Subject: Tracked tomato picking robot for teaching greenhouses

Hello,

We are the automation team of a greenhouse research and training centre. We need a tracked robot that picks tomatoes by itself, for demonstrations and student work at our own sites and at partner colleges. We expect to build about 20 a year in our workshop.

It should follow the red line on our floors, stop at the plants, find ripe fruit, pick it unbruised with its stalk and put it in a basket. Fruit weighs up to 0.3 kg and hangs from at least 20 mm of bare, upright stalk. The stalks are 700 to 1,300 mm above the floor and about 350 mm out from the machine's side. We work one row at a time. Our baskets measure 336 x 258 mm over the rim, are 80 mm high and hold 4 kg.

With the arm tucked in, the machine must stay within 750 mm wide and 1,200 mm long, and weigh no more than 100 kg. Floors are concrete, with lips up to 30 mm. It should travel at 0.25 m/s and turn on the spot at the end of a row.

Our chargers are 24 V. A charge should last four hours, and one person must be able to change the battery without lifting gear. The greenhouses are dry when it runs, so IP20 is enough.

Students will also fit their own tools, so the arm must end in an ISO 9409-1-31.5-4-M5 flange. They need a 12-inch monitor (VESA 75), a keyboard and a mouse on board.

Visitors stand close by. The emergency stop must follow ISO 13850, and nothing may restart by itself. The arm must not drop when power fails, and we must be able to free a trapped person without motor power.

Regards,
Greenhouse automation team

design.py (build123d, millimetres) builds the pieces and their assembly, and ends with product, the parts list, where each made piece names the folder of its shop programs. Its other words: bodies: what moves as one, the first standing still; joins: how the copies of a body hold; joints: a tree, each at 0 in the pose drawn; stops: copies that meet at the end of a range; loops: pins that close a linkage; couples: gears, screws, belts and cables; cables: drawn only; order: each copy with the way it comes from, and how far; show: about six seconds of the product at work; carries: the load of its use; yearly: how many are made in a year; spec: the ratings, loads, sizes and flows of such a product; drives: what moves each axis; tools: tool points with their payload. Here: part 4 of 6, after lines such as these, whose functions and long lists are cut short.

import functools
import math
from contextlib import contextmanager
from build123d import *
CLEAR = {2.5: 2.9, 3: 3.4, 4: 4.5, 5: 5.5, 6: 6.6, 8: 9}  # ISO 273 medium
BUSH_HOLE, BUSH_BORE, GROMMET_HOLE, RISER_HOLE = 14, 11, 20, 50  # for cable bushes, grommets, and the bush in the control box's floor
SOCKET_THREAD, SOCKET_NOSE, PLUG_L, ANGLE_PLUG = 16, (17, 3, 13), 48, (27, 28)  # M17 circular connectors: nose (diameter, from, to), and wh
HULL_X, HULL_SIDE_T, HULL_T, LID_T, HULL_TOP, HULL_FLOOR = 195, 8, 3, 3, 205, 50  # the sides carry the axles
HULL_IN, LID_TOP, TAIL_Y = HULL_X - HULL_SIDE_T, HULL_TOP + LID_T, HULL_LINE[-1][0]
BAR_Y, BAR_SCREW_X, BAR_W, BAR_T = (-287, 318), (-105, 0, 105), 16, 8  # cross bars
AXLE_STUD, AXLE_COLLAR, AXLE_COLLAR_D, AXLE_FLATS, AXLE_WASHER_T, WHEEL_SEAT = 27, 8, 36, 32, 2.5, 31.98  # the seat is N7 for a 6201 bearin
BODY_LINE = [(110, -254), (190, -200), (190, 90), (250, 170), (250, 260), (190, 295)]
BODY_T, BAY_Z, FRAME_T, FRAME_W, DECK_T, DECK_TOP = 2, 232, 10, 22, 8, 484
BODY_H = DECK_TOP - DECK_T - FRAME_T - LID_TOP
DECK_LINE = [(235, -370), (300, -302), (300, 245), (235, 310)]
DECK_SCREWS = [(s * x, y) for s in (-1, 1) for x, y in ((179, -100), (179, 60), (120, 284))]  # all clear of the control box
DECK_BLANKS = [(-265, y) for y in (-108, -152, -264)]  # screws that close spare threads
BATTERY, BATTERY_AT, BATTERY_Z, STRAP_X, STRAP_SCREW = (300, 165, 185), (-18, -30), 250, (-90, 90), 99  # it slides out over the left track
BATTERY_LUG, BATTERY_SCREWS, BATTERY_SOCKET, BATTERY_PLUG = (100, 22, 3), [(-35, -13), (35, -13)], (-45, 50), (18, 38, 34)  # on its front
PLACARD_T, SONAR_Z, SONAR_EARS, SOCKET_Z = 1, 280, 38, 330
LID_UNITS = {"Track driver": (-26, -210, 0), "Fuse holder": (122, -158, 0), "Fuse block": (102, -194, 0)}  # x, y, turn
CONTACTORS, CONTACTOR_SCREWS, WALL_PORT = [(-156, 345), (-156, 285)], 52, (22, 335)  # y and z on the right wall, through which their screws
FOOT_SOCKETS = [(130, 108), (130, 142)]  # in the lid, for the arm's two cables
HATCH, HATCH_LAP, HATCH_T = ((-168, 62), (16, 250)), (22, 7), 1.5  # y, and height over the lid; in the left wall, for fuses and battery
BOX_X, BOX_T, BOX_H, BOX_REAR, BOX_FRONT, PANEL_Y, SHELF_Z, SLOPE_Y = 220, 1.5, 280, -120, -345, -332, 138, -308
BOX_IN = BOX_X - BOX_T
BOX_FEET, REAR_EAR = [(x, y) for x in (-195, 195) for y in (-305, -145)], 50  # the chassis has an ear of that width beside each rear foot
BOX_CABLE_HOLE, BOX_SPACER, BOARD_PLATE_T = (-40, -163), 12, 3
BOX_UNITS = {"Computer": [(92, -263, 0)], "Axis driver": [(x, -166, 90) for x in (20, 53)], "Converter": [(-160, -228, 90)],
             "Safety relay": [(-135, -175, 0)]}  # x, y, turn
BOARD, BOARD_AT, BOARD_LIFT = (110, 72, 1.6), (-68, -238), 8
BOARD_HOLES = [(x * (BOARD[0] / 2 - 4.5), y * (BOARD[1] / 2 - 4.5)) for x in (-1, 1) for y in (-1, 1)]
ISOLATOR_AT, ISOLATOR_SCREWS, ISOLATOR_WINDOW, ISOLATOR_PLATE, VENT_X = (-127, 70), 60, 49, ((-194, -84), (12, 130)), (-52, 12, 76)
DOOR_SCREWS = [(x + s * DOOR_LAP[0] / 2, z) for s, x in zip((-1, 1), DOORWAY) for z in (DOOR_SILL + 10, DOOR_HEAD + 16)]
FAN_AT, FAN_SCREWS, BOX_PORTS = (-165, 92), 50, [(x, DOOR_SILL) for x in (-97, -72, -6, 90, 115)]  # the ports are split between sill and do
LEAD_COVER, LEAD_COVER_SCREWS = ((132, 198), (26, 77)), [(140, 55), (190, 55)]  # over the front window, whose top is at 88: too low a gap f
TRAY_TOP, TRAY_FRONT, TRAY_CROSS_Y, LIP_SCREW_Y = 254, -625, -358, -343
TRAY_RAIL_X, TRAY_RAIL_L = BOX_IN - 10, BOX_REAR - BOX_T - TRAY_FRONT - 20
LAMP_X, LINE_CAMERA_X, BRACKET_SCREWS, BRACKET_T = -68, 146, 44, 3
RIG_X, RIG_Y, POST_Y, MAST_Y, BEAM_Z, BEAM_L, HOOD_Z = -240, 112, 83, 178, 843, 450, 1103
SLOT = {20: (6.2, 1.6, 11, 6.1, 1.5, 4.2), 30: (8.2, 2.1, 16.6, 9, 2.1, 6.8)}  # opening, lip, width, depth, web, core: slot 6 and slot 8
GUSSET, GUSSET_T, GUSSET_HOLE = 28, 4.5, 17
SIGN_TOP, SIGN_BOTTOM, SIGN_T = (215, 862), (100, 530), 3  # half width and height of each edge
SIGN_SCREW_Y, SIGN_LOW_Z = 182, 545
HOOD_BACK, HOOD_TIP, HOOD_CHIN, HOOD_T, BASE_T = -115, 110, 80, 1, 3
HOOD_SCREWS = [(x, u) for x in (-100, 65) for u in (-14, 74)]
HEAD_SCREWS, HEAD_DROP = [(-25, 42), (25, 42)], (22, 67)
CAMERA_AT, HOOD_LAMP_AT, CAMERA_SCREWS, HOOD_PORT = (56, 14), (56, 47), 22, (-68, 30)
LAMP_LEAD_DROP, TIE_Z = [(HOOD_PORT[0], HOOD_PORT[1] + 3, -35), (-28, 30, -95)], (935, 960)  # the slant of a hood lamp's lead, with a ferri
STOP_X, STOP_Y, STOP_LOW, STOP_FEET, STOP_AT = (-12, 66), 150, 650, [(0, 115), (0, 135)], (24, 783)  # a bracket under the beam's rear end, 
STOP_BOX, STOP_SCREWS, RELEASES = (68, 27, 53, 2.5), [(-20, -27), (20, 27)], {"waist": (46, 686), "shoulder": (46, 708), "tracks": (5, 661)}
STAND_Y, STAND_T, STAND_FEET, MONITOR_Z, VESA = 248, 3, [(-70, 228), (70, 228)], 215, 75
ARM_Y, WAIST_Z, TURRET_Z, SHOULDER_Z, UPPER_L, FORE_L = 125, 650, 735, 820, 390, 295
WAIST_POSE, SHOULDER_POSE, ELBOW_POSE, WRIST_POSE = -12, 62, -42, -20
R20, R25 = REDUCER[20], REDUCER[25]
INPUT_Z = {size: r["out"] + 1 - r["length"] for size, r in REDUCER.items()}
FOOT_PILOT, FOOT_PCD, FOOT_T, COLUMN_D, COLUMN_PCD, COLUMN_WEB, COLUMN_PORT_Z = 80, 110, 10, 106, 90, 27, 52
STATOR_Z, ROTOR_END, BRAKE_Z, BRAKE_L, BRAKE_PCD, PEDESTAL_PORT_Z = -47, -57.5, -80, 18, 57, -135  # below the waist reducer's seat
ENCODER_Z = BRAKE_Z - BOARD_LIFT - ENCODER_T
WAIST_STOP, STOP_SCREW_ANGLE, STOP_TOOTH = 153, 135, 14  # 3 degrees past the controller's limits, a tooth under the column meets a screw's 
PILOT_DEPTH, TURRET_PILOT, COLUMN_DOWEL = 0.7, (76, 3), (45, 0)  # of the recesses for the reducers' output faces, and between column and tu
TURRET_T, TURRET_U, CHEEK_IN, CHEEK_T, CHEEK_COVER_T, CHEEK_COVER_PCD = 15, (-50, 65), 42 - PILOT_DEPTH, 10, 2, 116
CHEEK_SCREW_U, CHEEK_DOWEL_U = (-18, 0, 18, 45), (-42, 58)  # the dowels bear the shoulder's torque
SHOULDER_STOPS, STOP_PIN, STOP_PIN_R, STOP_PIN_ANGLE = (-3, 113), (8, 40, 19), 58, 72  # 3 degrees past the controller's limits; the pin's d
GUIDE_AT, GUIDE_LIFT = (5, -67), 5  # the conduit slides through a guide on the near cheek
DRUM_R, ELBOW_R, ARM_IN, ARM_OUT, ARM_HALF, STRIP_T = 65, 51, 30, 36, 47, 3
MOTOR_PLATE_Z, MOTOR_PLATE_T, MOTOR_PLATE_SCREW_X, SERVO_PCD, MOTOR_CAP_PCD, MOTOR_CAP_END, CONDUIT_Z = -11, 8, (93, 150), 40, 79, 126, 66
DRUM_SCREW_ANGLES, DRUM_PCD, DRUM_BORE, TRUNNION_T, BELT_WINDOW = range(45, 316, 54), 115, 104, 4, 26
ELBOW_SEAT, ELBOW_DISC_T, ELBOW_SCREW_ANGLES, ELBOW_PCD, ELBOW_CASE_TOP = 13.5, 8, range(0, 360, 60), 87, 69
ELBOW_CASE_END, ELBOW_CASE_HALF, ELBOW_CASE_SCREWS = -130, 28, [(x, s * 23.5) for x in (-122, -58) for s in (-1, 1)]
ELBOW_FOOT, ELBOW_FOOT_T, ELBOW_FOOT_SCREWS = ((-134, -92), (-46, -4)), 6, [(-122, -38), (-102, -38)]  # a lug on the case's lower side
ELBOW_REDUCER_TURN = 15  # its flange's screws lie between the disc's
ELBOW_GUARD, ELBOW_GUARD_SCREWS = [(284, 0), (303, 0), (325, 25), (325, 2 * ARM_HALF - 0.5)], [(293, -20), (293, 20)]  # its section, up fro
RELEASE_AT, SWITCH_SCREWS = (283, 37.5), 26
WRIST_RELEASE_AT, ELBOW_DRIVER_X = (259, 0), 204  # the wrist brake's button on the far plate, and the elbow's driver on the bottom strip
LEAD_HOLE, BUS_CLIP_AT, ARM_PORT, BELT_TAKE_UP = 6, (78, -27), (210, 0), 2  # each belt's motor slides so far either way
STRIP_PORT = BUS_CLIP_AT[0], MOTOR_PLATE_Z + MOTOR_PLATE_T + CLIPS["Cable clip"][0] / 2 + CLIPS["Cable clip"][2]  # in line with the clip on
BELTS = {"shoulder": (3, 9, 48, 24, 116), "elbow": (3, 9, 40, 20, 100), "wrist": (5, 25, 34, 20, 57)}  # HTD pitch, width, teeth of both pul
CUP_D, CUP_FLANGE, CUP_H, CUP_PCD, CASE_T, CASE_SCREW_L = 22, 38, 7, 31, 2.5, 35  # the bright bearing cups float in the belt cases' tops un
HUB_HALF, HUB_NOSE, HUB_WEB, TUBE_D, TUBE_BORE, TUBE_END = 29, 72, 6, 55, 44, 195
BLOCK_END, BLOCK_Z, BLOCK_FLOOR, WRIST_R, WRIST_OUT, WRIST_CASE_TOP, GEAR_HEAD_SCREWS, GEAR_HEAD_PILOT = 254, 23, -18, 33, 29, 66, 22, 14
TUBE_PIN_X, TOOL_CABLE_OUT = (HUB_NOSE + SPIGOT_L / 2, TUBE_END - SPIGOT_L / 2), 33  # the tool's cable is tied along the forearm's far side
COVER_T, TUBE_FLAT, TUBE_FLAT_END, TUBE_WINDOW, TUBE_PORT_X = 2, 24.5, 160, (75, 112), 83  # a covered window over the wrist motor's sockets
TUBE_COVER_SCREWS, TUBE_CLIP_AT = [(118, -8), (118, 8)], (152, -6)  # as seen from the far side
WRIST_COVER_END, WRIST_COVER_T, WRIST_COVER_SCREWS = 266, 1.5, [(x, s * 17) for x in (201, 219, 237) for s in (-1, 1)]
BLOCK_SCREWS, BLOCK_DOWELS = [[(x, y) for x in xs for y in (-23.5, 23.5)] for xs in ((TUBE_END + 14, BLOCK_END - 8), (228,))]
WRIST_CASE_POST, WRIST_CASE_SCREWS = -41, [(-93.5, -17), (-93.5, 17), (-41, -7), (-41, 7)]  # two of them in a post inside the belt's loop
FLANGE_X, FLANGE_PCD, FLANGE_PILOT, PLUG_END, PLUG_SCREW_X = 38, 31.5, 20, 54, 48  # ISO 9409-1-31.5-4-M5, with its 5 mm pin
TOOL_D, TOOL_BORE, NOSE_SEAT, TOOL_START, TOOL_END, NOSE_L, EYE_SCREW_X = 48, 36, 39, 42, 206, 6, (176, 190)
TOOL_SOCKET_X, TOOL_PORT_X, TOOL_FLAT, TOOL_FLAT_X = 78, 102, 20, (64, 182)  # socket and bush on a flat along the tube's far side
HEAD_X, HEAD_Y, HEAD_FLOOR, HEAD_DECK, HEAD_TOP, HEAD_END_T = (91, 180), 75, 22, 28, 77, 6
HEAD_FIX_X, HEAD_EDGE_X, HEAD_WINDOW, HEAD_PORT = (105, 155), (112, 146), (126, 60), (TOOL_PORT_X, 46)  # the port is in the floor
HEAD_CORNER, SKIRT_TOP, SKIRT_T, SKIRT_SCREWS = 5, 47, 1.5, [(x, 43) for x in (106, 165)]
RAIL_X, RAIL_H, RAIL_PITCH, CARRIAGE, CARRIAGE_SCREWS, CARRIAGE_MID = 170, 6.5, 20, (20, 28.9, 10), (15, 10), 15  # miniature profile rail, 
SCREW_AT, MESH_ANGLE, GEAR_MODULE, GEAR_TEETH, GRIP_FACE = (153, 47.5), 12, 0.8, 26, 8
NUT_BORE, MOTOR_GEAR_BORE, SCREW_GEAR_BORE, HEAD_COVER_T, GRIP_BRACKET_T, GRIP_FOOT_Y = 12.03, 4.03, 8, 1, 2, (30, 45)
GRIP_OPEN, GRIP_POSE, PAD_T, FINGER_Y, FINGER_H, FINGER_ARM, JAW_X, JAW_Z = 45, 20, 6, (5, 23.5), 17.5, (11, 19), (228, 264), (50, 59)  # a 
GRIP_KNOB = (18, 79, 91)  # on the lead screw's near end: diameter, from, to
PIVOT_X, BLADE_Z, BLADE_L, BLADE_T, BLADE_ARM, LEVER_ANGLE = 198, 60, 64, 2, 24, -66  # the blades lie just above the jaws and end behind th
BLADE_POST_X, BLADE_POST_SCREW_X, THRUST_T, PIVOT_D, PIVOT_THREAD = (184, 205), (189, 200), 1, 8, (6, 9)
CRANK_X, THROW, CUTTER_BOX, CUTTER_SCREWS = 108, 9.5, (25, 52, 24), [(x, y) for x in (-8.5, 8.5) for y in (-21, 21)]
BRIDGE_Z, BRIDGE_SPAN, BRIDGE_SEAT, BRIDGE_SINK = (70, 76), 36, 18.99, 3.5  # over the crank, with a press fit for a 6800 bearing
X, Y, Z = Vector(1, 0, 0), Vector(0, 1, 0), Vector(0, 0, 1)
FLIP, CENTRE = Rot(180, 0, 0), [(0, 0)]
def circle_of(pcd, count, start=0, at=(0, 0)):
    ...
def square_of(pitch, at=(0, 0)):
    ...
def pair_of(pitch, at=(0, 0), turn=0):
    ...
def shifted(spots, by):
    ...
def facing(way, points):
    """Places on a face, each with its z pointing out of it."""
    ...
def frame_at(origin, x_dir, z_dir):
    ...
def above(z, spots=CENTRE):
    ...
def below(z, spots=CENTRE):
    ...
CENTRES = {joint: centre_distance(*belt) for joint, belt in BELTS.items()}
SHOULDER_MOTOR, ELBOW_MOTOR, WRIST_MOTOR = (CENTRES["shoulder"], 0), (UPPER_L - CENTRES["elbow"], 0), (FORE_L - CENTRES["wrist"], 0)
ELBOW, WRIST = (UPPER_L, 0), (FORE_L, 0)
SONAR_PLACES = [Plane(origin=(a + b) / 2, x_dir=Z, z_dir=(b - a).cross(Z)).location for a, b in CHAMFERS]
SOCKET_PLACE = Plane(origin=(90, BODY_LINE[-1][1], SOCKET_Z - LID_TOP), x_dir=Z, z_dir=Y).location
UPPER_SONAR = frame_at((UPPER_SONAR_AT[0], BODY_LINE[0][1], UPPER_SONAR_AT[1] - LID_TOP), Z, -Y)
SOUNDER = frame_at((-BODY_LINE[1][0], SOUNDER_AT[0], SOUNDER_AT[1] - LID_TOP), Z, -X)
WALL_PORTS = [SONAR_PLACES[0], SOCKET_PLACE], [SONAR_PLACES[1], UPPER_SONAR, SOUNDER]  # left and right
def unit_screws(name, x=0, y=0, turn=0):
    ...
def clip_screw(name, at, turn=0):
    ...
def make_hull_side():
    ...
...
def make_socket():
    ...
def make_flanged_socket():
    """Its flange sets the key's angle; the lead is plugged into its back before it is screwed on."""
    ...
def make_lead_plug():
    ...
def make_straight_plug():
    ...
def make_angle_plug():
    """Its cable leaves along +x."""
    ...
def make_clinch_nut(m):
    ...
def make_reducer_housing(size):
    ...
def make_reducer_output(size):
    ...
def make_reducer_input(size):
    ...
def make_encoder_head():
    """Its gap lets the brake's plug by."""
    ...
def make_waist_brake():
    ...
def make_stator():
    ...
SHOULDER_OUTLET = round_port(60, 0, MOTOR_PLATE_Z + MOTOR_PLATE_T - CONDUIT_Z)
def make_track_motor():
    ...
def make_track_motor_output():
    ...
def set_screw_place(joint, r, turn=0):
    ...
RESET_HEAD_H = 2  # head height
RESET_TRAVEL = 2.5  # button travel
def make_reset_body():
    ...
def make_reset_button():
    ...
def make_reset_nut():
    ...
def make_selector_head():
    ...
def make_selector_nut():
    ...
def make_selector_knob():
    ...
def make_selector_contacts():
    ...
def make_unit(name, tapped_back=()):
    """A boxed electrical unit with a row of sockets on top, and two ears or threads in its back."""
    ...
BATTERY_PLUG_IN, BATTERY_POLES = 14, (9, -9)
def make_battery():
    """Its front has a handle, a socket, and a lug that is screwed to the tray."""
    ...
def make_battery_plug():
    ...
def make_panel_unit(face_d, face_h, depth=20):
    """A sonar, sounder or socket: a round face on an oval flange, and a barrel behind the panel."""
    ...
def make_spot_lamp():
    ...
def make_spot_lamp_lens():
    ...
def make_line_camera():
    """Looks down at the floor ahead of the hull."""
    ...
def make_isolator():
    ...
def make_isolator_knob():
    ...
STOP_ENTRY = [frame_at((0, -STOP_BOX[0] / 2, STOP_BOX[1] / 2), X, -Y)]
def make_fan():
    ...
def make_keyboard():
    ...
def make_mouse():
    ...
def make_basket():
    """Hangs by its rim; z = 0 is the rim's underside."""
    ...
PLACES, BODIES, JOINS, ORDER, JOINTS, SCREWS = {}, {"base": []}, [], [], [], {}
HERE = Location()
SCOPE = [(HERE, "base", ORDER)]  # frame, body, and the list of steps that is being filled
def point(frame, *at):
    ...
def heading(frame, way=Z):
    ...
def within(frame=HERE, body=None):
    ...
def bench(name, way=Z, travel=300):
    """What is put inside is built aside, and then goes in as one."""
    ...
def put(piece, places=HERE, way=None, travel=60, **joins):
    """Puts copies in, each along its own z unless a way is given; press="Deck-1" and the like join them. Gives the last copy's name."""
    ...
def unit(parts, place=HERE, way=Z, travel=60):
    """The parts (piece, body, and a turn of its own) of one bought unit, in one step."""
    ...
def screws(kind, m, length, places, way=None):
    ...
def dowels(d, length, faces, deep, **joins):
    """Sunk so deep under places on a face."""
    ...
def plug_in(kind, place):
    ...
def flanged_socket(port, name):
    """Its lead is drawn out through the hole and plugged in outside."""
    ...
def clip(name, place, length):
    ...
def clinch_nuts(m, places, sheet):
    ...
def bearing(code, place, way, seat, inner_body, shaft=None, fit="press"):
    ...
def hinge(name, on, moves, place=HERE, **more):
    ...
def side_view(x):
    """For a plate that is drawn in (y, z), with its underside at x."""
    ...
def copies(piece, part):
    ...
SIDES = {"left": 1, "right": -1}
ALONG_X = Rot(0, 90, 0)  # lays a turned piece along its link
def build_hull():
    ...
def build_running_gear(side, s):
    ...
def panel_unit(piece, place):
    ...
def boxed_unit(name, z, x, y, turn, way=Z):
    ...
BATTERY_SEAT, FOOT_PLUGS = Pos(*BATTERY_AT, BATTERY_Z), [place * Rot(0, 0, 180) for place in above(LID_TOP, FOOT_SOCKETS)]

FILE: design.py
def build_body():
    with bench("body"):
        lid = put("Hull lid", Pos(0, 0, HULL_TOP))
        clinch_nuts(4, below(HULL_TOP, LID_NUTS), lid)
        with within(Pos(0, 0, LID_TOP)):
            walls = []
            for (side, s), ports in zip(SIDES.items(), WALL_PORTS):
                floor = put(f"{side.title()} bay floor", weld=lid)
                with bench(f"{side} wall", X * s):
                    walls.append(put(f"{side.title()} body wall", weld=[lid, floor, *walls]))
                    clinch_nuts(3, [port * spot for port in ports for spot in below(-BODY_T, pair_of(SONAR_EARS))], walls[-1])
                    clinch_nuts(4, [place * FLIP for place in on_hatch(-BODY_T) if s > 0], walls[-1])
            put("Top frame", Pos(0, 0, BODY_H), weld=walls)
        put("Socket", above(LID_TOP, FOOT_SOCKETS), travel=20)
        put("Socket nut", below(HULL_TOP, FOOT_SOCKETS), travel=20)
    screws("Button", 6, 10, above(LID_TOP, [(x, y) for x in BAR_SCREW_X for y in BAR_Y]))
    screws("Button", 4, 10, above(LID_TOP, LID_SCREWS))
    for name, at in LID_UNITS.items():
        boxed_unit(name, LID_TOP, *at, [Z * 60, Y * 40, Z * 240])
    with within(BATTERY_SEAT):
        with bench("battery tray"):
            clinch_nuts(4, [place * FLIP for place in on_battery(BATTERY_SCREWS, -BODY_T)], put("Battery tray"))
        put("Battery strap", above(0, [(x, 0) for x in STRAP_X]), travel=300)
        screws("Button", 4, 10, above(STRAP_LOW, STRAP_SCREWS))
    with within(Pos(0, 0, LID_TOP)):
        for place in SONAR_PLACES + [UPPER_SONAR]:
            panel_unit("Sonar", place)
        panel_unit("Charging socket", SOCKET_PLACE)
        panel_unit("Sounder", SOUNDER)
        build_rear_switches()
        put("Contactor", [frame_at((BODY_T - BODY_LINE[1][0], y, z - LID_TOP), Y, X) for y, z in CONTACTORS], [X * 30, Z * 300])
        screws("Button", 4, 8, on_wall(-1, CONTACTOR_SPOTS))
        put("Wall grommet", on_wall(-1, [WALL_PORT]), travel=10, snap=walls[1])
    put("Front placard", frame_at((0, BODY_LINE[0][1], 297), X, -Y), glue=walls)
    put("Side placard", Pos(0, 0, BAY_Z + 4), -X, glue=walls[1])
    put("Rating plate", frame_at((-BODY_LINE[1][0], -36, 325), -Y, -X), glue=walls[1])
    put("Deck", Pos(0, 0, DECK_TOP))
    screws("Countersunk", 8, 20, above(DECK_TOP, DECK_SCREWS))


def build_rear_switches():
    with within(rear_switch("reset")):
        unit([("Reset body", None), ("Reset button", "reset")])
        JOINTS.append({"name": "reset", "type": "slide", "on": "base", "moves": "reset", "at": point(SCOPE[-1][0], 0, 0, RESET_HEAD_H),
                       "axis": heading(SCOPE[-1][0], -Z), "range": [0, RESET_TRAVEL]})
        put("Reset nut", way=-Z)
    with within(rear_switch("selector")):
        hinge("selector", "base", "selector", range=[-90, 0], holds_by=unit([("Selector head", None), ("Selector knob", "selector")]))
        put("Selector nut", way=-Z)
        put("Selector contacts", way=-Z, snap="Selector head-1")


def build_battery():
    """All through the hatch, once the arm stands."""
    for place in FOOT_PLUGS:
        put("Angle plug", place, [Z * 55, Y * (20 - place.position.Y), X * 150])
    with within(BATTERY_SEAT):
        battery = put("Battery", way=X, travel=400)
        screws("Button", 4, 8, on_battery(BATTERY_SCREWS, BATTERY_LUG[2]))
        put("Battery plug", on_battery([BATTERY_SOCKET], -BATTERY_PLUG_IN), travel=100, press=battery)
    with within(Pos(0, 0, LID_TOP)):
        put("Hatch", side_view(BODY_LINE[1][0]))
        screws("Button", 4, 6, on_hatch(HATCH_T))


def build_front_sensors():
    edge = lambda x: frame_at((x, DECK_LINE[0][1], DECK_TOP - DECK_T / 2), X, -Y)
    with within(edge(LAMP_X)):
        with bench("lamp", Z, 60):
            put("Lamp bracket")
            unit([("Spot lamp", None), ("Spot lamp lens", None)], Pos(0, LAMP_UP, BRACKET_T))
            screws("Button", 3, 8, below(0, pair_of(CAMERA_SCREWS, (0, LAMP_UP))))
            panel_unit("Sonar", Pos(0, BRACKET_SONAR, BRACKET_T))
        screws("Button", 4, 10, above(BRACKET_T, pair_of(BRACKET_SCREWS)))
    with within(edge(LINE_CAMERA_X)):
        with bench("line camera", Z, 60):
            put("Camera bracket")
            put("Line camera", Pos(0, LINE_CAMERA_UP, BRACKET_T))
            screws("Button", 3, 8, below(0, pair_of(CAMERA_SCREWS, (0, LINE_CAMERA_UP))))
        screws("Button", 4, 10, above(BRACKET_T, pair_of(BRACKET_SCREWS)))


def box_panel(piece, key):
    name = put(piece)
    clinch_nuts(4, [place * FLIP for place in side_places(key, BOX_IN - BOX_T)], name)
    return name


def slot_nuts(size, faces, way, travel):
    """Slid along a profile's slot, under places on its face."""
    for face in faces:
        put(f"Slot nut {size}", face * Pos(0, 0, -SLOT[size][1]), way, travel)


def build_control_box():
    plate = BOX_T + BOX_SPACER
    top = plate + BOARD_PLATE_T
    with bench("chassis"):
        chassis = box_panel("Box chassis", "chassis")
        clinch_nuts(3, [place * FLIP for place in on_panel(square_of(ISOLATOR_SCREWS, ISOLATOR_AT) + LEAD_COVER_SCREWS, -BOX_T)], chassis)
        clinch_nuts(4, [place * FLIP for place in side_places("rear", BOX_IN - 2 * BOX_T)], chassis)
    put("Plate spacer", above(BOX_T, BOX_FEET), travel=12)
    with bench("electronics"):
        carrier = put("Electronics plate", Pos(0, 0, plate))
        clinch_nuts(4, below(plate, unit_screws("Computer", *BOX_UNITS["Computer"][0])), carrier)
        for name, spots in BOX_UNITS.items():
            for at in spots:
                boxed_unit(name, top, *at)
        put("Standoff", above(top, shifted(BOARD_HOLES, BOARD_AT)))
        put("IO board", Pos(*BOARD_AT, top + BOARD_LIFT))
        screws("Button", 3, 6, above(top + BOARD_LIFT + BOARD[2], shifted(BOARD_HOLES, BOARD_AT)))
    screws("Cap", 6, 25, above(top, BOX_FEET))
    put("Riser bush", Pos(*BOX_CABLE_HOLE, top), travel=30, snap=carrier)
    put("Isolator plate", on_panel(CENTRE), travel=10)
    isolator, = on_panel([ISOLATOR_AT], BOX_T)
    hinge("isolator", "base", "knob", isolator, range=[0, 90], holds_by=unit([("Isolator", None), ("Isolator knob", "knob")], isolator, -Y, 55))
    screws("Button", 3, 12, on_panel(square_of(ISOLATOR_SCREWS, ISOLATOR_AT), BOX_T + 6))
    for side, s in SIDES.items():
        put(f"{side.title()} box side", way=X * s)
    screws("Button", 4, 6, side_places("chassis", BOX_X))
    with bench("shelf"):
        shelf = box_panel("Box shelf", "shelf")
    screws("Button", 4, 6, side_places("shelf", BOX_X))
    put("Mouse", Pos(-168, -282, SHELF_Z + BOX_T) * Rot(0, 0, 90), travel=200, rests=shelf)
    middle = TRAY_TOP - 10
    with bench("tray"):
        put("Tray rail", [frame_at((x, TRAY_FRONT + 20, middle), X, Y) for x, _ in TRAY_ENDS], Z)
        slot_nuts(20, [frame_at((x, y, TRAY_TOP), Y, Z) for x, y in LIP_SCREWS], Y, 240)
        rails = [put("Tray cross rail", frame_at((10 - TRAY_RAIL_X, TRAY_CROSS_Y, middle), Y, X), Z),
                 put("Tray front rail", frame_at((-BOX_IN, TRAY_FRONT + 10, middle), Y, X), -Y)]
        screws("Button", 5, 30, facing(-Y, [(x, TRAY_FRONT, z) for x, z in TRAY_ENDS]) + [facing(X * s, [(s * BOX_IN, TRAY_CROSS_Y, middle)])[0] for s in (-1, 1)])
    with bench("cover", [Y * 60, Z * 300]):
        cover = box_panel("Box cover", "cover")
        clinch_nuts(4, [place * FLIP for place in on_rear(DOOR_SCREWS, -BOX_T)], cover)
        put("Fan", on_rear([FAN_AT], -BOX_T)[0] * FLIP, travel=30)
        screws("Button", 4, 12, on_rear(square_of(FAN_SCREWS, FAN_AT)))
    screws("Button", 4, 6, side_places("cover", BOX_X))
    screws("Button", 4, 8, side_places("rear", BOX_X))
    screws("Button", 5, 12, on_rear(TRAY_ENDS))
    screws("Button", 5, 6, above(TRAY_TOP + BOX_T, LIP_SCREWS))
    screws("Button", 4, 8, above(0, DECK_BLANKS))
    put("Keyboard", Pos(5, -200, BOX_H), rests=cover)
    put("Basket", Pos(0, (TRAY_FRONT + 10 + TRAY_CROSS_Y) / 2, TRAY_TOP), travel=100, rests=rails)


def close_control_box():
    """Last of all: every lead is plugged in through the doorway, and the slit grommets are closed round them."""
    put("Box grommet", on_rear(BOX_PORTS, BOX_T), [Z * 15, Y * 30])
    put("Box door", frame_at((0, BOX_REAR + BOX_T, 0), X, -Y), [Z * 15, Y * 30])
    screws("Button", 4, 6, on_rear(DOOR_SCREWS, BOX_T))
    put("Lead cover", on_panel(CENTRE), [-Y * 14, X * 300])  # from the left, behind the line camera and under the leads
    screws("Button", 3, 6, on_panel(LEAD_COVER_SCREWS, BOX_T))


def build_hood(name, s):
    """s is 1 at the rear mast and -1 at the front one; the frame lies on the hood's base."""
    spots = lambda points: [(x, s * y) for x, y in points]
    with bench(f"{name} head", Y * s, 200):
        put("Head bracket", Rot(0, 0, 90 - 90 * s))
        base = put("Hood base", HERE if s > 0 else Pos(0, 0, -BASE_T) * FLIP, Z)
        clinch_nuts(4, above(0, spots(HEAD_SCREWS)), base)
        screws("Button", 4, 10, below(-2 * BASE_T, spots(HEAD_SCREWS)))
        put("Panel grommet", above(0, spots([HOOD_PORT])), travel=10, snap=base)
        for piece, at in (("Hood lamp", HOOD_LAMP_AT), ("Camera", CAMERA_AT)):
            put(piece, above(0, spots([at])))
            screws("Button", 3, 8, below(-BASE_T, spots(pair_of(CAMERA_SCREWS, at))))
        with bench(f"{name} hood", Z, 140):
            hood = put(f"{name.title()} hood")
            clinch_nuts(4, above(HOOD_T, spots(HOOD_SCREWS)), hood)
            put("Hood end", frame_at((HOOD_BACK - HOOD_T * (s > 0), 0, 0), Y * s, X * s), -X, weld=hood)
        screws("Button", 4, 6, below(-BASE_T, spots(HOOD_SCREWS)))
    screws("Button", 5, 10, facing(Y * s, [(0, s * (15 + BASE_T), -z) for z in HEAD_DROP]))
    start, end = [Vector(x, s * y, z) for x, y, z in LAMP_LEAD_DROP]
    put("Ferrite", facing(end - start, [start + (end - start).normalized() * 6]), -X, 40)


def build_stop_station():
    station, = on_stop_bracket([STOP_AT])
    with bench("stop station", -Z, 60):
        clinch_nuts(4, [station * spot for spot in below(-BRACKET_T, STOP_SCREWS)], put("Stop bracket"))
        put("Stop base", station)
        screws("Button", 4, 8, [station * spot for spot in above(STOP_BOX[3], STOP_SCREWS)])
        put("Stop gland", station * STOP_ENTRY[0], travel=12)
        unit([("Stop lid", None), ("Stop button", None)], station, Y)
        for place in on_stop_bracket(RELEASES.values()):
            brake_release(place)
    screws("Button", 5, 10, below(BEAM_Z - 15 - BRACKET_T, STOP_FEET))


def build_rig():
    beam_top, sign_x = BEAM_Z + 15, -15 - SIGN_T
    on_beam = lambda spots: [frame_at((-15, y, BEAM_Z), Y, -X) for y in spots]
    with bench("camera frame", Z, 200):
        put("Beam", frame_at((0, -BEAM_L / 2, BEAM_Z), Z, Y))
        for s in (-1, 1):
            slot_nuts(30, on_beam([0] * (s < 0) + [s * SIGN_SCREW_Y]), Y * s, 250)
            slot_nuts(30, [frame_at((0, s * (MAST_Y + side * (15 + GUSSET_HOLE)), beam_top), Y, Z) for side in (-1, 1)], Y * s, 100)
        slot_nuts(30, [frame_at((*at, BEAM_Z - 15), Y, -Z) for at in STOP_FEET], Y, 130)
        for y in (-POST_Y, POST_Y):
            put("Post", Pos(0, y, DECK_TOP), -Z)
            put("Thick washer", Pos(0, y, beam_top), travel=10)
            screws("Button", 5, 45, Pos(0, y, beam_top + 2))
            slot_nuts(20, [frame_at((-10, y, SIGN_LOW_Z), Z, -X)], -Z, 80)
            for s in (-1, 1):
                slot_nuts(20, [frame_at((s * 10, y, DECK_TOP + GUSSET_HOLE), Z, X * s)], -Z, 40)
                put("Gusset", frame_at((s * 10, y, DECK_TOP), X * s, Z), X * s)
                screws("Button", 5, 10, facing(X * s, [(s * (10 + GUSSET_T), y, DECK_TOP + GUSSET_HOLE)]))
        for s in (-1, 1):
            y = s * MAST_Y
            put("Mast", Pos(0, y, beam_top))
            screws("Button", 8, 50, below(BEAM_Z - 15, [(0, y)]))
            slot_nuts(30, [frame_at((0, y + side * 15, beam_top + GUSSET_HOLE), Z, Y * side) for side in (-1, 1)], Z, 260)
            slot_nuts(30, [frame_at((0, y + s * 15, HOOD_Z - z), Z, Y * s) for z in HEAD_DROP[::-1]], Z, 100)
            for side in (-1, 1):
                face = y + side * 15
                put("Gusset", frame_at((0, face, beam_top), Y * side, Z), Y * side, 40)
                screws("Button", 5, 12, facing(Y * side, [(0, face + side * GUSSET_T, beam_top + GUSSET_HOLE)]) + above(beam_top + GUSSET_T, [(0, face + side * GUSSET_HOLE)]))
    screws("Button", 5, 12, above(DECK_TOP + GUSSET_T, shifted(GUSSET_FEET, (-RIG_X, -RIG_Y))))
    for name, s in (("rear", 1), ("front", -1)):
        with within(Pos(0, s * MAST_Y, HOOD_Z)):
            build_hood(name, s)
        put("Mast tie", [Pos(0, s * MAST_Y, z) * Rot(0, 0, 90 * s) for z in TIE_Z], "tied", tie=f"Mast-{(3 + s) // 2}")
    build_stop_station()
    low = [(y, z) for y, z in SIGN_SCREWS if z < BEAM_Z]
    put("Sign spacer", facing(-X, [(-10, *spot) for spot in low]), travel=10)
    put("Sign", side_view(sign_x), -X)
    screws("Button", 5, 10, facing(-X, [(sign_x, *spot) for spot in SIGN_SCREWS if spot not in low]))
    screws("Button", 5, 12, facing(-X, [(sign_x, *spot) for spot in low]))


def build_monitor():
    with bench("monitor", Y, 200):
        put("Monitor stand")
        with within(on_stand(CENTRE)[0]):
            boxed_unit("Monitor supply", 0, *SUPPLY_AT, 0)
        put("Monitor", frame_at((0, STAND_Y, MONITOR_Z), X, Y))
        screws("Button", 4, 10, on_stand(square_of(VESA, (0, MONITOR_Z))))
    screws("Button", 5, 10, above(STAND_T, STAND_FEET))


def reducer(size, output_body, input_body, place, way, turn, housing_turn=0):
    parts = [(f"Reducer {size} housing", None, housing_turn), (f"Reducer {size} output", output_body, turn), (f"Reducer {size} input", input_body)]
    return unit(parts, place, way, 80)


def brake_release(place):
    put("Brake release", place)
    screws("Button", 3, 12, [place * spot for spot in above(8, pair_of(SWITCH_SCREWS))])


def set_screw(joint, place, length, turn=0):
    spot = place * set_screw_place(joint, 4 + length, turn)[0]
    screws("Set", 3, length, spot, [Vector(heading(spot)) * 25, Vector(heading(place)) * 40])


def belt_with_pulley(joint, z, screw):
    """They slide on together while the motor is slack in its slots; the frame lies on the joint's axis."""
    motor = Pos(-CENTRES[joint], 0, z)
    with bench(f"{joint} belt", Z, 60):
        put(f"{joint.title()} belt", Pos(0, 0, z + BELTS[joint][1] / 2 + 1) * Rot(0, 0, 180))
        with within(body=f"{joint} rotor"):
            put(f"{joint.title()} motor pulley", motor, [X * CENTRES[joint], Z * 40])
    with within(body=f"{joint} rotor"):
        set_screw(joint, motor, screw)


def belt_case(joint, shafts, z0, z1, spots):
    """Each cup finds its shaft before its screws are tightened; the frame lies on the joint's axis."""
    axes = [(0, 0), (-CENTRES[joint], 0)]
    with bench(f"{joint} case", Z, 60):
        put(f"{joint.title()} case")
        for at, (body, shaft) in zip(axes, shafts.items()):
            with bench(f"{body} cup", -Z, 60):
                # The wrist's shaft takes a weak retaining compound; the others are only push fits, so that the case draws off for a new belt
                bearing("698", Pos(*at, z1 - CUP_H), -Z, put("Bearing cup", Pos(*at, z1 - CUP_H)), body, shaft, "glue" if body == "tool" else "press")
            screws("Button", 3, 6, above(z1, pair_of(CUP_PCD, at, 90)))
    screws("Cap", 3, CASE_SCREW_L, above(case_screw_seat(z0), spots))


COLUMN_PLUGS = {name: column_port(name) * Rot(0, 0, 180) for name in COLUMN_PORTS}  # both point down, into hanging loops


def build_waist():
    hinge("waist", "base", "turret", Rot(0, 0, WAIST_POSE), range=[s * WAIST_STOP - WAIST_POSE for s in (-1, 1)])  # toward a hood, the controller raises the forearm first
    hinge("waist rotor", "base", "waist rotor")
    with bench("waist", Z, 60):
        pedestal = put("Pedestal")
        put("Waist stator", Pos(0, 0, STATOR_Z), glue=pedestal)
        with bench("waist drive", Z, 100):
            reducer(20, "turret", "waist rotor", HERE, Z, WAIST_POSE)
            with within(body="waist rotor"):
                hub = put("Rotor hub", way=-Z)
                screws("Cap", 3, 30, below(ROTOR_END, circle_of(R20["in_pcd"], 6)))
                put("Waist rotor", Pos(0, 0, STATOR_Z), -Z, glue=hub)
                put("Waist brake hub", Pos(0, 0, BRAKE_Z + 3), -Z, glue=hub)
                put("Encoder ring", Pos(0, 0, ENCODER_Z + 0.5), -Z, glue=hub)
        screws("Cap", 3, 16, above(R20["flange"], circle_of(R20["pcd"], 12)))
        put("Waist brake", Pos(0, 0, BRAKE_Z), -Z, 120)
        screws("Cap", 3, 25, below(BRAKE_Z, BRAKE_SCREWS))
        put("Standoff", below(BRAKE_Z, ENCODER_SCREWS), travel=100)
        put("Encoder head", Pos(0, 0, ENCODER_Z), -Z, 100)
        screws("Button", 3, 8, below(ENCODER_Z, ENCODER_SCREWS))
        flanged_socket(PEDESTAL_PORT, "pedestal")
    screws("Cap", 6, 20, above(FOOT_T - PEDESTAL_L, circle_of(FOOT_PCD, 6)))
    screws("Cap", 8, 10, STOP_SCREW)
    plug_in("Straight", PEDESTAL_PORT)
    with within(Rot(0, 0, WAIST_POSE), "turret"):
        top = TURRET_Z - WAIST_Z
        column = put("Column")
        screws("Cap", 4, 12, above(COLUMN_WEB, circle_of(R20["out_pcd"], R20["out_n"])))
        put("Cable liner", travel=160, snap=column)
        for name in COLUMN_PORTS:
            flanged_socket(column_port(name), name)
        dowels(5, 16, above(top, [COLUMN_DOWEL]), 8, press=column)
        with bench("turret plate", Z, 30):
            plate = put("Turret plate", Pos(0, 0, top))
            dowels(6, 20, [Pos(0, 0, top) * face for s in (-1, 1) for face in on_turret_edge(s, CHEEK_DOWEL_U)], 11, press=plate)
        screws("Cap", 6, 25, above(top + TURRET_T, circle_of(COLUMN_PCD, 4, 45)))
        for place in COLUMN_PLUGS.values():
            plug_in("Angle", place)


SHOULDER_SERVO, = below(MOTOR_PLATE_Z + MOTOR_PLATE_T, [SHOULDER_MOTOR])
SHOULDER_GLAND = SHOULDER_SERVO * Rot(0, 0, -CAP_ANGLE) * SHOULDER_OUTLET


def build_shoulder_drive():
    pulley_z = SHOULDER_SEAT + INPUT_Z[25]
    hinge("shoulder input", "upper arm", "shoulder input")
    hinge("shoulder rotor", "upper arm", "shoulder rotor", Pos(SHOULDER_MOTOR))
    reducer(25, "turret", "shoulder input", Pos(0, 0, SHOULDER_SEAT), -Z, -SHOULDER_POSE)
    put("Shoulder drum", way=-Z)
    screws("Cap", 4, 25, above(ARM_OUT, circle_of(R25["pcd"], 12)))
    with within(body="shoulder input"):
        put("Shoulder pulley", below(pulley_z))
        screws("Button", 3, 16, below(pulley_z - 13, circle_of(R25["in_pcd"], 6)))
    with bench("motor plate", -Z, 200):
        put("Motor plate", Pos(0, 0, MOTOR_PLATE_Z))
        clip("Cable clip", Pos(*BUS_CLIP_AT, MOTOR_PLATE_Z + MOTOR_PLATE_T), 8)
    for side, piece in ((1, "Top strip"), (-1, "Bottom strip")):
        with within(frame_at((0, side * ARM_HALF, 0), X, Y * side)), bench(piece.lower(), Z, 60):
            plate = put(piece)
            if side < 0:
                put("Cable bush", above(STRIP_T, [STRIP_PORT]), travel=10, press=plate)
                with within(FLIP):
                    boxed_unit("Elbow driver", 0, ELBOW_DRIVER_X, 0, 0)
                    put("Elbow guard")
                    screws("Button", 3, 6, above(COVER_T, ELBOW_GUARD_SCREWS))
        strip_screws(side, 1)
        screws("Button", 4, 10, facing(Y * side, [(x, side * (ARM_HALF + STRIP_T), MOTOR_PLATE_Z + MOTOR_PLATE_T / 2) for x in MOTOR_PLATE_SCREW_X]))
    unit([("Shoulder servo", None, -CAP_ANGLE), ("Shoulder servo shaft", "shoulder rotor")], SHOULDER_SERVO, Z, 80)
    screws("Countersunk", 4, 14, below(MOTOR_PLATE_Z, SHOULDER_SERVO_SCREWS))
    with within(body="shoulder rotor"):
        place, = below(pulley_z, [SHOULDER_MOTOR])
        put("Shoulder motor pulley", place)
        set_screw("shoulder", place, 5)
    put("Shoulder belt", Pos(0, 0, pulley_z - 6.5), "wound")  # it is endless, and is laid on while the motor plate is slid in
    with within(Pos(SHOULDER_MOTOR) * Rot(0, 0, CAP_ANGLE)):
        put("Motor cap", travel=100)
        screws("Button", 3, 10, above(ARM_OUT + 4, motor_cap_screws()))


def strip_screws(side, near):
    screws("Button", 3, 8, facing(Y * side, [(x, side * (ARM_HALF + STRIP_T), near * (ARM_IN + ARM_OUT) / 2) for x in STRIP_SCREWS[side]]))


def build_elbow_drive():
    motor, pulley_z, long = Pos(-CENTRES["elbow"], 0), ELBOW_SEAT - INPUT_Z[20], BELTS["elbow"][1] + 2
    hinge("elbow input", "upper arm", "elbow input")
    hinge("elbow rotor", "upper arm", "elbow rotor", motor)
    unit([("Elbow servo", None), ("Elbow servo shaft", "elbow rotor")], motor * Pos(0, 0, ARM_IN), -Z, 120)
    screws("Button", 4, 12, [motor * spot for spot in above(ARM_OUT, circle_of(SERVO_PCD, 4, 45))])
    with bench("elbow reducer", -Z, 100):
        put("Elbow ring")
        reducer(20, "forearm", "elbow input", below(ELBOW_SEAT)[0], -Z, 22.5 - ELBOW_POSE, ELBOW_REDUCER_TURN)
        screws("Cap", 3, 16, below(ELBOW_SEAT - R20["flange"], ELBOW_FLANGE_SCREWS))
    put("Elbow disc")
    screws("Button", 4, 25, above(ARM_OUT + ELBOW_DISC_T, ELBOW_SCREWS))
    with within(body="elbow input"):
        put("Elbow pulley", Pos(0, 0, pulley_z))
        put("Pulley stub", Pos(0, 0, pulley_z + long))
        screws("Button", 3, 16, above(pulley_z + long + 2, circle_of(R20["in_pcd"], 6)))
    belt_with_pulley("elbow", pulley_z, 3)
    belt_case("elbow", {"elbow input": "Pulley stub-1", "elbow rotor": "Elbow servo shaft-1"}, ARM_OUT, ELBOW_CASE_TOP, ELBOW_CASE_SCREWS)
    screws("Button", 3, 10, above(ARM_OUT + ELBOW_FOOT_T, ELBOW_FOOT_SCREWS))


def wrist_side(name):
    with bench(f"{name} wrist plate", Z, 60):
        bearing("F6901", Pos(*WRIST, TOOL_HUB_Z), -Z, put(f"{name.title()} wrist plate", Pos(0, 0, BLOCK_Z)), "tool", "Wrist shaft-1")
    screws("Countersunk", 4, 12, above(WRIST_OUT, BLOCK_SCREWS))


def build_forearm():
    wrist, motor = Pos(WRIST), Pos(WRIST_MOTOR)
    hinge("wrist", "forearm", "tool", wrist, range=[-90 - WRIST_POSE, 90 - WRIST_POSE])
    hinge("wrist rotor", "forearm", "wrist rotor", motor)
    with bench("forearm", -Z, 80):
        hub = put("Forearm hub")
        tube = put("Forearm tube", ALONG_X, X, glue=hub)
        wrist_block = put("Wrist block", way=X, glue=tube)
        for x, holder in zip(TUBE_PIN_X, (hub, wrist_block)):
            dowels(4, 10, radial(x, TUBE_D / 2), 10, press=holder)
        dowels(4, 12, above(BLOCK_Z, BLOCK_DOWELS) + below(-BLOCK_Z, BLOCK_DOWELS), 7, press=wrist_block)
        unit([("Wrist gearmotor", None), ("Wrist gearmotor shaft", "wrist rotor")], motor * Pos(0, 0, BLOCK_Z), X, 170)
        with within(FLIP):
            wrist_side("far")
            screws("Button", 4, 20, above(WRIST_OUT, WRIST_MOTOR_SCREWS))
            brake_release(Pos(*WRIST_RELEASE_AT, WRIST_OUT) * Rot(0, 0, 90))
            with bench("forearm cover", Z, 30):
                put("Cable bush", Pos(TUBE_PORT_X, 0, TUBE_FLAT + COVER_T), travel=10, press=put("Forearm cover", Pos(0, 0, TUBE_FLAT)))
            screws("Button", 3, 6, above(TUBE_FLAT + COVER_T, TUBE_COVER_SCREWS))
            clip("Cable clip", Pos(*TUBE_CLIP_AT, TUBE_FLAT + COVER_T) * Rot(0, 0, 90), 8)
        with within(wrist * Rot(0, 0, WRIST_POSE), "tool"), bench("tool hub", Z, 70):
            tool_hub = put("Tool hub")
            put("Wrist shaft")
            dowels(5, 50, facing(Y, [(0, 25, 0)]), 50, press=tool_hub)
            dowels(5, 10, FLANGE_PIN, 6, press=tool_hub)
        wrist_side("near")
        for face in WRIST_COVERS:
            put("Wrist cover", face, travel=20)
            screws("Cap", 3, 6, [face * spot for spot in above(WRIST_COVER_T, WRIST_COVER_SCREWS)])
        with within(wrist):
            with within(body="tool"):
                put("Wrist pulley", Pos(0, 0, WRIST_PULLEY_Z))
                set_screw("wrist", Pos(0, 0, WRIST_PULLEY_Z), 5, WRIST_POSE)
            belt_with_pulley("wrist", WRIST_PULLEY_Z, 5)
            belt_case("wrist", {"tool": "Wrist shaft-1", "wrist rotor": "Wrist gearmotor shaft-1"}, WRIST_OUT, WRIST_CASE_TOP, WRIST_CASE_SCREWS)
    screws("Cap", 4, 10, below(ELBOW_FACE - HUB_WEB, HUB_SCREWS))
    put("Forearm tie", Pos(TUBE_END - 4.5, 0) * ALONG_X, "tied", tie=tube)

def build_arm():
    outside = CHEEK_IN + CHEEK_T
    hinge("shoulder", "turret", "upper arm", range=[stop - SHOULDER_POSE for stop in SHOULDER_STOPS])
    put("Near cheek", Pos(0, 0, CHEEK_IN), travel=12)
    screws("Countersunk", 5, 20, above(outside, CHEEK_SCREWS))
    with within(Rot(0, 0, SHOULDER_POSE), "upper arm"):
        with bench("arm", [-Z * 6, X * 200]):
            put("Near arm plate", Pos(0, 0, ARM_IN))
            build_shoulder_drive()
            brake_release(Pos(*RELEASE_AT, ARM_OUT))
            with within(Pos(ELBOW)):
                hinge("elbow", "upper arm", "forearm", range=[-130 - ELBOW_POSE, -ELBOW_POSE])
                build_elbow_drive()
                with within(Rot(0, 0, ELBOW_POSE), "forearm"):
                    build_forearm()
            with bench("far arm plate", -Z, 60):
                put("Cable bush", below(-ARM_OUT, [ARM_PORT, ELBOW]), travel=10, press=put("Far arm plate", Pos(0, 0, -ARM_OUT)))
            put("Trunnion", below(-ARM_OUT))
            put("Stop pin", below(STOP_PIN[2] - ARM_IN, [STOP_PIN_AT]), press="Shoulder drum-1")
            screws("Countersunk", 4, 20, below(-ARM_OUT - TRUNNION_T, DRUM_SCREWS))
            for side in (1, -1):
                strip_screws(side, -1)
    screws("Countersunk", 4, 14, above(outside, circle_of(R25["out_pcd"], R25["out_n"])))
    put("Cheek cover", Pos(0, 0, outside), travel=10)
    screws("Button", 3, 8, above(outside + CHEEK_COVER_T, circle_of(CHEEK_COVER_PCD, 6)))
    with bench("far cheek", -Z, 30):
        bearing("6805", Pos(0, 0, -CHEEK_IN - 7), Z, put("Far cheek", Pos(0, 0, -outside)), "upper arm")
    screws("Countersunk", 5, 20, below(-outside, CHEEK_SCREWS))
    put("Guide spacer", above(outside, clip_screw("Conduit guide", GUIDE_AT)), travel=10)
    clip("Conduit guide", Pos(*GUIDE_AT, outside + GUIDE_LIFT), 16)


HEAD = Rot(-90, 0, 0)  # the head's frame in the tool's
FINGERS = {"near finger": 1, "far finger": -1}
TOOL_SOCKET = ALONG_X * TOOL_SEAT * Rot(0, 0, 180)
BLADES = {"blade": (1, BLADE_Z + 2 * BLADE_T, 0.25), "far blade": (-1, BLADE_Z + BLADE_T, 0.1)}  # side, height of its top, and the gap under its link


def slide_finger(name, s):
    """A finger with its nut and pad, screwed on along the tool's z."""
    with within(Pos(0, 0, s * GRIP_POSE), name), bench(name, Z * s, 70):
        finger = put(name.capitalize())
        put("Lead nut", (above if s > 0 else below)(s * FINGER_Y[0], [SCREW_AT]), -Z * s, glue=finger)
        put("Finger pad", Pos(0, 0, (s - 1) * PAD_T / 2), -Z * s, glue=finger)
    JOINTS.append({"name": name, "type": "slide", "on": "tool", "moves": name, "at": point(SCOPE[-1][0], RAIL_X, CARRIAGE_TOP, s * (GRIP_POSE + CARRIAGE_MID)),
                   "axis": heading(SCOPE[-1][0], Z * s), "range": [-GRIP_POSE, GRIP_OPEN - GRIP_POSE]})


def build_grip_drive():
    with bench("grip motor", Z, 60):
        put("Grip bracket")
        face = frame_at((GRIP_MOTOR_X, GRIP_FACE, GRIP_MOTOR_Z), X, -Y)
        unit([("Grip gearmotor", None), ("Grip gearmotor shaft", "grip rotor", MESH_ANGLE)], face, Y)
        screws("Button", 2.5, 5, facing(-Y, [(x, GRIP_FACE - GRIP_BRACKET_T, z) for x, z in GRIP_MOTOR_SCREWS]))
        with within(face * Rot(0, 0, MESH_ANGLE), "grip rotor"):
            put("Motor gear", Pos(0, 0, GRIP_FACE - GEAR_W / 2))
            screws("Set", 3, 4, facing(X, [(4 + 1.6, 0, GRIP_FACE + GEAR_W)]))
    screws("Button", 3, 8, below(HEAD_FLOOR, GRIP_FOOT_SCREWS))


def build_cutter():
    """One crank swings both blades, each by a link of its own. They open 47 degrees each, 90 mm at the tips, and shut at the crank's dead centre."""
    pivot, crank = Pos(PIVOT_X, 0, BLADE_Z + BLADE_T), Pos(CRANK_X, 0)
    hinge("cutter", "tool", "crank", crank * Pos(0, 0, CUTTER_TOP))
    put("Thrust washer", Pos(PIVOT_X, 0, BLADE_Z - THRUST_T), travel=10)
    for name, (s, top, _) in reversed(BLADES.items()):
        hinge(name, "tool", name, pivot * Rot(90 + 90 * s, 0, 0), range=[-0.8, 47.6])  # the crank's stroke
        hinge(f"{name} link", "crank", f"{name} link", Pos(*LINK_START, top))
        with within(body=name):
            put("Moving blade", pivot * Rot(90 - 90 * s, 0, 0), Z)
    put("Wave washer", pivot * Pos(0, 0, BLADE_T), travel=10)
    put("Blade pivot", Pos(PIVOT_X, 0, BLADE_Z - THRUST_T))
    unit([("Cutter gearmotor", None), ("Cutter gearmotor shaft", "crank", 180)], Pos(CRANK_X, 0, HEAD_DECK))
    with within(body="crank"):
        with bench("crank", Z, 30):
            eccentric = put("Eccentric", crank)
            for name, (s, top, gap) in reversed(BLADES.items()):
                with within(body=f"{name} link"):
                    put("Cutter link", Pos(*LINK_START, top + gap) * Rot(0, 0, s * math.degrees(math.asin(LINK_END[1] / LINK_L))), travel=20)
            pin = put("Crank pin", crank, travel=20, press=eccentric)
        screws("Set", 4, 10, facing(-X, [(CRANK_X - 2.4 - 10, 0, sum(ECCENTRIC_Z) / 2)]), [-X * 15, Z * 20])
    with within(crank):
        with bench("crank bridge", Z, 30):
            bearing("6800", Pos(0, 0, BRIDGE_Z[0]), -Z, put("Crank bridge"), "crank", pin)
        screws("Cap", 3, 50, above(BRIDGE_Z[1] - BRIDGE_SINK, CUTTER_SCREWS))
    for name, (s, top, _) in reversed(BLADES.items()):
        end = LINK_END[0], s * LINK_END[1]
        with within(body=name):
            put("Link pin", Pos(*end, top), travel=20)
            put("Link nut", below(top - BLADE_T, [end]), [-Z * 28, -Y * s * 80])


def build_tool():
    hinge("grip screw", "tool", "grip screw", Pos(SCREW_AT))
    hinge("grip rotor", "tool", "grip rotor", Pos(GRIP_MOTOR_AT))
    put("Tool plug", ALONG_X)
    screws("Cap", 5, 25, [ALONG_X * spot for spot in above(PLUG_END, FLANGE_SCREWS)])
    with bench("tool", X, 60):
        tube = put("Tool tube", ALONG_X)
        put("Tool driver", ALONG_X, -X, 150)
        screws("Button", 3, 10, ALONG_X * tool_driver_screw(TOOL_D)[0])
        flanged_socket(TOOL_SOCKET, "tool")
        put("Cable bush", ALONG_X * TOOL_PORT, travel=10, press=tube)
        nose = put("Tool nose", ALONG_X * Pos(0, 0, TOOL_END), press=tube)
        put("Fruit sensor", ALONG_X * Pos(0, 0, TOOL_END + NOSE_L - 30), glue=nose)
        with within(HEAD):
            put("Tool camera", way=-Z)
            screws("Button", 3, 16, below(-TOOL_D / 2 - 10, [(x, 0) for x in EYE_SCREW_X]))
            with bench("head floor", Z, 60):
                put("Cable bush", below(HEAD_FLOOR, [HEAD_PORT]), travel=10, press=put("Head floor", Pos(0, 0, HEAD_FLOOR)))
                put("Blade post")
                screws("Countersunk", 4, 12, below(HEAD_FLOOR, BLADE_POST_SCREWS))
                put("Rail", Pos(RAIL_X, 0, HEAD_DECK))
                screws("Cap", 3, 8, above(HEAD_DECK + RAIL_H - 3.5, [(RAIL_X, y) for y in RAIL_SCREW_Y]))
                for name, s in FINGERS.items():
                    with within(body=name):
                        put("Carriage", Pos(RAIL_X, -s * (GRIP_POSE + CARRIAGE_MID), HEAD_DECK), -Y * s, 70)
            screws("Countersunk", 4, 10, above(HEAD_DECK, [(x, 0) for x in HEAD_FIX_X]))
            build_grip_drive()
        with bench("fingers", [X * 4, Y * 80]):
            with within(Pos(SCREW_AT) * Rot(0, 0, MESH_ANGLE + 180 / GEAR_TEETH), "grip screw"):
                put("Screw gear", Pos(0, 0, -GEAR_W / 2), travel=110, glue=put("Lead screw"))
            for name, s in FINGERS.items():
                slide_finger(name, s)
        for name, s in FINGERS.items():
            with within(Pos(0, 0, s * GRIP_POSE), name):
                screws("Button", 3, 20, finger_screws(s))
        for name, s in (("near", 1), ("far", -1)):
            with bench(f"{name} head end", Z * s, 30):
                end = put(f"{name.title()} head end", Pos(0, 0, s * (HEAD_Y - HEAD_END_T / 2) - HEAD_END_T / 2))
                put("Screw bush", (above if s > 0 else below)(s * (HEAD_Y - HEAD_END_T), [SCREW_AT]), -Z * s, press=end)
            put("Head skirt", Pos(0, 0, s * (HEAD_Y + SKIRT_T / 2) - SKIRT_T / 2), Z * s, 20)
            screws("Button", 3, 6, (above if s > 0 else below)(s * (HEAD_Y + SKIRT_T), SKIRT_SCREWS))
        with within(Pos(SCREW_AT) * Rot(0, 0, MESH_ANGLE + 180 / GEAR_TEETH), "grip screw"):
            put("Grip knob", Pos(0, 0, GRIP_KNOB[1]), travel=30)
            screws("Set", 3, 5, facing(X, [(2 + 5, 0, sum(GRIP_KNOB[1:]) / 2)]))
        with within(HEAD):
            screws("Button", 3, 10, below(HEAD_FLOOR, HEAD_EDGE_SCREWS))
            build_cutter()
            put("Head cover")
            screws("Button", 3, 6, above(HEAD_TOP + HEAD_COVER_T, HEAD_EDGE_SCREWS))
        with within(FLIP):
            put("Tool cover", Pos(0, 0, TOOL_FLAT), travel=20)
            screws("Button", 3, 6, above(TOOL_FLAT + COVER_T, TOOL_COVER_SCREWS))
    screws("Button", 4, 10, [ALONG_X * place for place in plug_places(TOOL_D / 2)])
    plug_in("Angle", TOOL_SOCKET)


WAIST = Pos(0, ARM_Y, WAIST_Z)
TURRET = WAIST * Rot(0, 0, WAIST_POSE)
SHOULDER = TURRET * Pos(0, 0, SHOULDER_Z - WAIST_Z) * Rot(90, 0, 0)
UPPER_ARM = SHOULDER * Rot(0, 0, SHOULDER_POSE)
FOREARM = UPPER_ARM * Pos(ELBOW) * Rot(0, 0, ELBOW_POSE)
TOOL = FOREARM * Pos(WRIST) * Rot(0, 0, WRIST_POSE)

build_hull()
for hand, sign in SIDES.items():
    build_running_gear(hand, sign)
build_body()
with within(Pos(0, 0, DECK_TOP)):
    build_control_box()
build_front_sensors()
with within(WAIST):
    build_waist()
with within(SHOULDER, "turret"):
    build_arm()
with within(TOOL, "tool"):
    build_tool()
build_battery()
with within(Pos(0, 0, DECK_TOP)):
    build_monitor()
with within(Pos(RIG_X, RIG_Y, 0)):
    build_rig()
with within(Pos(0, 0, DECK_TOP)):
    close_control_box()

if __name__ == "__main__":
    assembly = Compound(children=[
        *copies("Hull belly", make_hull_belly()),  # Hull belly
        *copies("Hull side", make_hull_side()),  # Hull side
        *copies("Cross bar", make_cross_bar()),  # Cross bar
        *copies("Track gearmotor", make_track_motor()),  # Track gearmotor
        *copies("Track gearmotor output", make_track_motor_output()),  # Track gearmotor output
        *copies("Straight plug", make_straight_plug()),  # Straight plug
        *copies("Angle plug", make_angle_plug()),  # Angle plug
        *copies("Socket", make_socket()),  # Socket
        *copies("Socket nut", make_nut(SOCKET_THREAD, 20, 4)),  # Socket nut
        *copies("Flanged socket", make_flanged_socket()),  # Flanged socket
        *copies("Lead plug", make_lead_plug()),  # Lead plug
        *copies("Bearing housing", make_bearing_housing()),  # Bearing housing
        *copies("Bearing 6204 outer ring", make_bearing_ring("6204", True)),  # Bearing 6204 outer ring
        *copies("Bearing 6204 inner ring", make_bearing_ring("6204", False)),  # Bearing 6204 inner ring
        *copies("Bore circlip 47", make_circlip(41, 49.5, 1.75)),  # Bore circlip 47
        *copies("Sprocket shaft", make_sprocket_shaft()),  # Sprocket shaft
        *copies("Shaft circlip 20", make_circlip(19, 24.2, 1.2)),  # Shaft circlip 20
        *copies("Key", make_key()),  # Key
        *copies("Sprocket", make_sprocket()),  # Sprocket
        *copies("Sprocket rim", make_sprocket_rim()),  # Sprocket rim
        *copies("Tension block", make_tension_block()),  # Tension block
        *copies("Stub axle", make_stub_axle()),  # Stub axle
        *copies("Axle washer", make_sleeve(24, 13, AXLE_WASHER_T)),  # Axle washer
        *copies("Axle nut", make_nut(12, 18, 10.8, 3.6)),  # Axle nut
        *copies("Wheel", make_wheel()),  # Wheel
        *copies("Tyre", make_tyre()),  # Tyre
        *copies("Bearing 6201 outer ring", make_bearing_ring("6201", True)),  # Bearing 6201 outer ring
        *copies("Bearing 6201 inner ring", make_bearing_ring("6201", False)),  # Bearing 6201 inner ring
        *copies("Shaft circlip 12", make_circlip(11.5, 15.5, 1)),  # Shaft circlip 12
        *copies("Hub cap", make_hub_cap()),  # Hub cap
        *copies("Track", make_track()),  # Track
        *copies("Tension washer", make_sleeve(17, 6.4, 3)),  # Tension washer
        *copies("Guard post", make_guard_post()),  # Guard post
        *copies("Guard rail", make_guard_rail()),  # Guard rail
        *copies("Hull lid", make_hull_lid()),  # Hull lid
        *copies("Clinch nut M4", make_clinch_nut(4)),  # Clinch nut M4
        *copies("Left bay floor", make_left_bay_floor()),  # Left bay floor
        *copies("Left body wall", make_left_body_wall()),  # Left body wall
        *copies("Clinch nut M3", make_clinch_nut(3)),  # Clinch nut M3
        *copies("Right bay floor", make_right_bay_floor()),  # Right bay floor
        *copies("Right body wall", make_right_body_wall()),  # Right body wall
        *copies("Top frame", make_top_frame()),  # Top frame
        *copies("Track driver", make_unit("Track driver")),  # Track driver
        *copies("Fuse holder", make_unit("Fuse holder")),  # Fuse holder
        *copies("Fuse block", make_unit("Fuse block")),  # Fuse block
        *copies("Contactor", make_unit("Contactor", pair_of(CONTACTOR_SCREWS))),  # Contactor
        *copies("Wall grommet", make_grommet(BODY_T)),  # Wall grommet
        *copies("Battery tray", make_battery_tray()),  # Battery tray
        *copies("Battery", make_battery()),  # Battery
        *copies("Battery plug", make_battery_plug()),  # Battery plug
        *copies("Battery strap", make_battery_strap()),  # Battery strap
        *copies("Sonar", make_panel_unit(30, 8)),  # Sonar
        *copies("Charging socket", make_panel_unit(24, 12)),  # Charging socket
        *copies("Sounder", make_panel_unit(30, 14, 5)),  # Sounder
        *copies("Reset body", make_reset_body()),  # Reset body
        *copies("Reset button", make_reset_button()),  # Reset button
        *copies("Reset nut", make_reset_nut()),  # Reset nut
        *copies("Selector head", make_selector_head()),  # Selector head
        *copies("Selector knob", make_selector_knob()),  # Selector knob
        *copies("Selector nut", make_selector_nut()),  # Selector nut
        *copies("Selector contacts", make_selector_contacts()),  # Selector contacts
        *copies("Hatch", make_hatch()),  # Hatch
        *copies("Front placard", make_front_placard()),  # Front placard
        *copies("Side placard", make_side_placard()),  # Side placard
        *copies("Rating plate", make_rating_plate()),  # Rating plate
        *copies("Deck", make_deck()),  # Deck
        *copies("Box chassis", make_box_chassis()),  # Box chassis
        *copies("Plate spacer", make_sleeve(12, CLEAR[6], BOX_SPACER)),  # Plate spacer
        *copies("Electronics plate", make_electronics_plate()),  # Electronics plate
        *copies("Computer", make_unit("Computer")),  # Computer
        *copies("Axis driver", make_unit("Axis driver")),  # Axis driver
        *copies("Converter", make_unit("Converter")),  # Converter
        *copies("Safety relay", make_unit("Safety relay")),  # Safety relay
        *copies("Standoff", make_standoff()),  # Standoff
        *copies("IO board", make_io_board()),  # IO board
        *copies("Riser bush", make_turned([(RISER_HOLE, -19, -BOARD_PLATE_T - 1.5), (RISER_HOLE + 0.8, -BOARD_PLATE_T - 1.5, -BOARD_PLATE_T), (RISER_HOLE, -BOARD_PLATE_T, 0), (54, 0, 2)], [(45, -19, 2)])),  # Riser bush
        *copies("Isolator plate", make_isolator_plate()),  # Isolator plate
        *copies("Isolator", make_isolator()),  # Isolator
        *copies("Isolator knob", make_isolator_knob()),  # Isolator knob
        *copies("Left box side", make_left_box_side()),  # Left box side
        *copies("Right box side", make_right_box_side()),  # Right box side
        *copies("Box shelf", make_box_shelf()),  # Box shelf
        *copies("Mouse", make_mouse()),  # Mouse
        *copies("Tray rail", make_tray_rail()),  # Tray rail
        *copies("Slot nut 20", make_slot_nut(20)),  # Slot nut 20
        *copies("Tray cross rail", make_tray_cross_rail()),  # Tray cross rail
        *copies("Tray front rail", make_tray_front_rail()),  # Tray front rail
        *copies("Box cover", make_box_cover()),  # Box cover
        *copies("Box door", make_box_door()),  # Box door
        *copies("Lead cover", make_lead_cover()),  # Lead cover
        *copies("Fan", make_fan()),  # Fan
        *copies("Box grommet", make_grommet(BOX_T, slit=True)),  # Box grommet
        *copies("Keyboard", make_keyboard()),  # Keyboard
        *copies("Basket", make_basket()),  # Basket
        *copies("Lamp bracket", make_lamp_bracket()),  # Lamp bracket
        *copies("Spot lamp", make_spot_lamp()),  # Spot lamp
        *copies("Spot lamp lens", make_spot_lamp_lens()),  # Spot lamp lens
        *copies("Camera bracket", make_camera_bracket()),  # Camera bracket
        *copies("Line camera", make_line_camera()),  # Line camera
        *copies("Pedestal", make_pedestal()),  # Pedestal
        *copies("Waist brake", make_waist_brake()),  # Waist brake
        *copies("Waist brake hub", make_sleeve(48, 40, 12)),  # Waist brake hub
        *copies("Encoder head", make_encoder_head()),  # Encoder head
        *copies("Waist stator", make_stator()),  # Waist stator
        *copies("Reducer 20 housing", make_reducer_housing(20)),  # Reducer 20 housing
        *copies("Reducer 20 output", make_reducer_output(20)),  # Reducer 20 output
        *copies("Reducer 20 input", make_reducer_input(20)),  # Reducer 20 input
        *copies("Rotor hub", make_rotor_hub()),  # Rotor hub
        *copies("Waist rotor", make_sleeve(49.8, 40, 11)),  # Waist rotor
        *copies("Encoder ring", make_sleeve(48, 40, 3)),  # Encoder ring
        *copies("Column", make_column()),  # Column
        *copies("Cable bush", make_turned([(BUSH_HOLE + 0.04, -7, 0), (18, 0, 2)], [(BUSH_BORE, -7, 2)], 0.5)),  # Cable bush
        *copies("Cable liner", make_cable_liner()),  # Cable liner
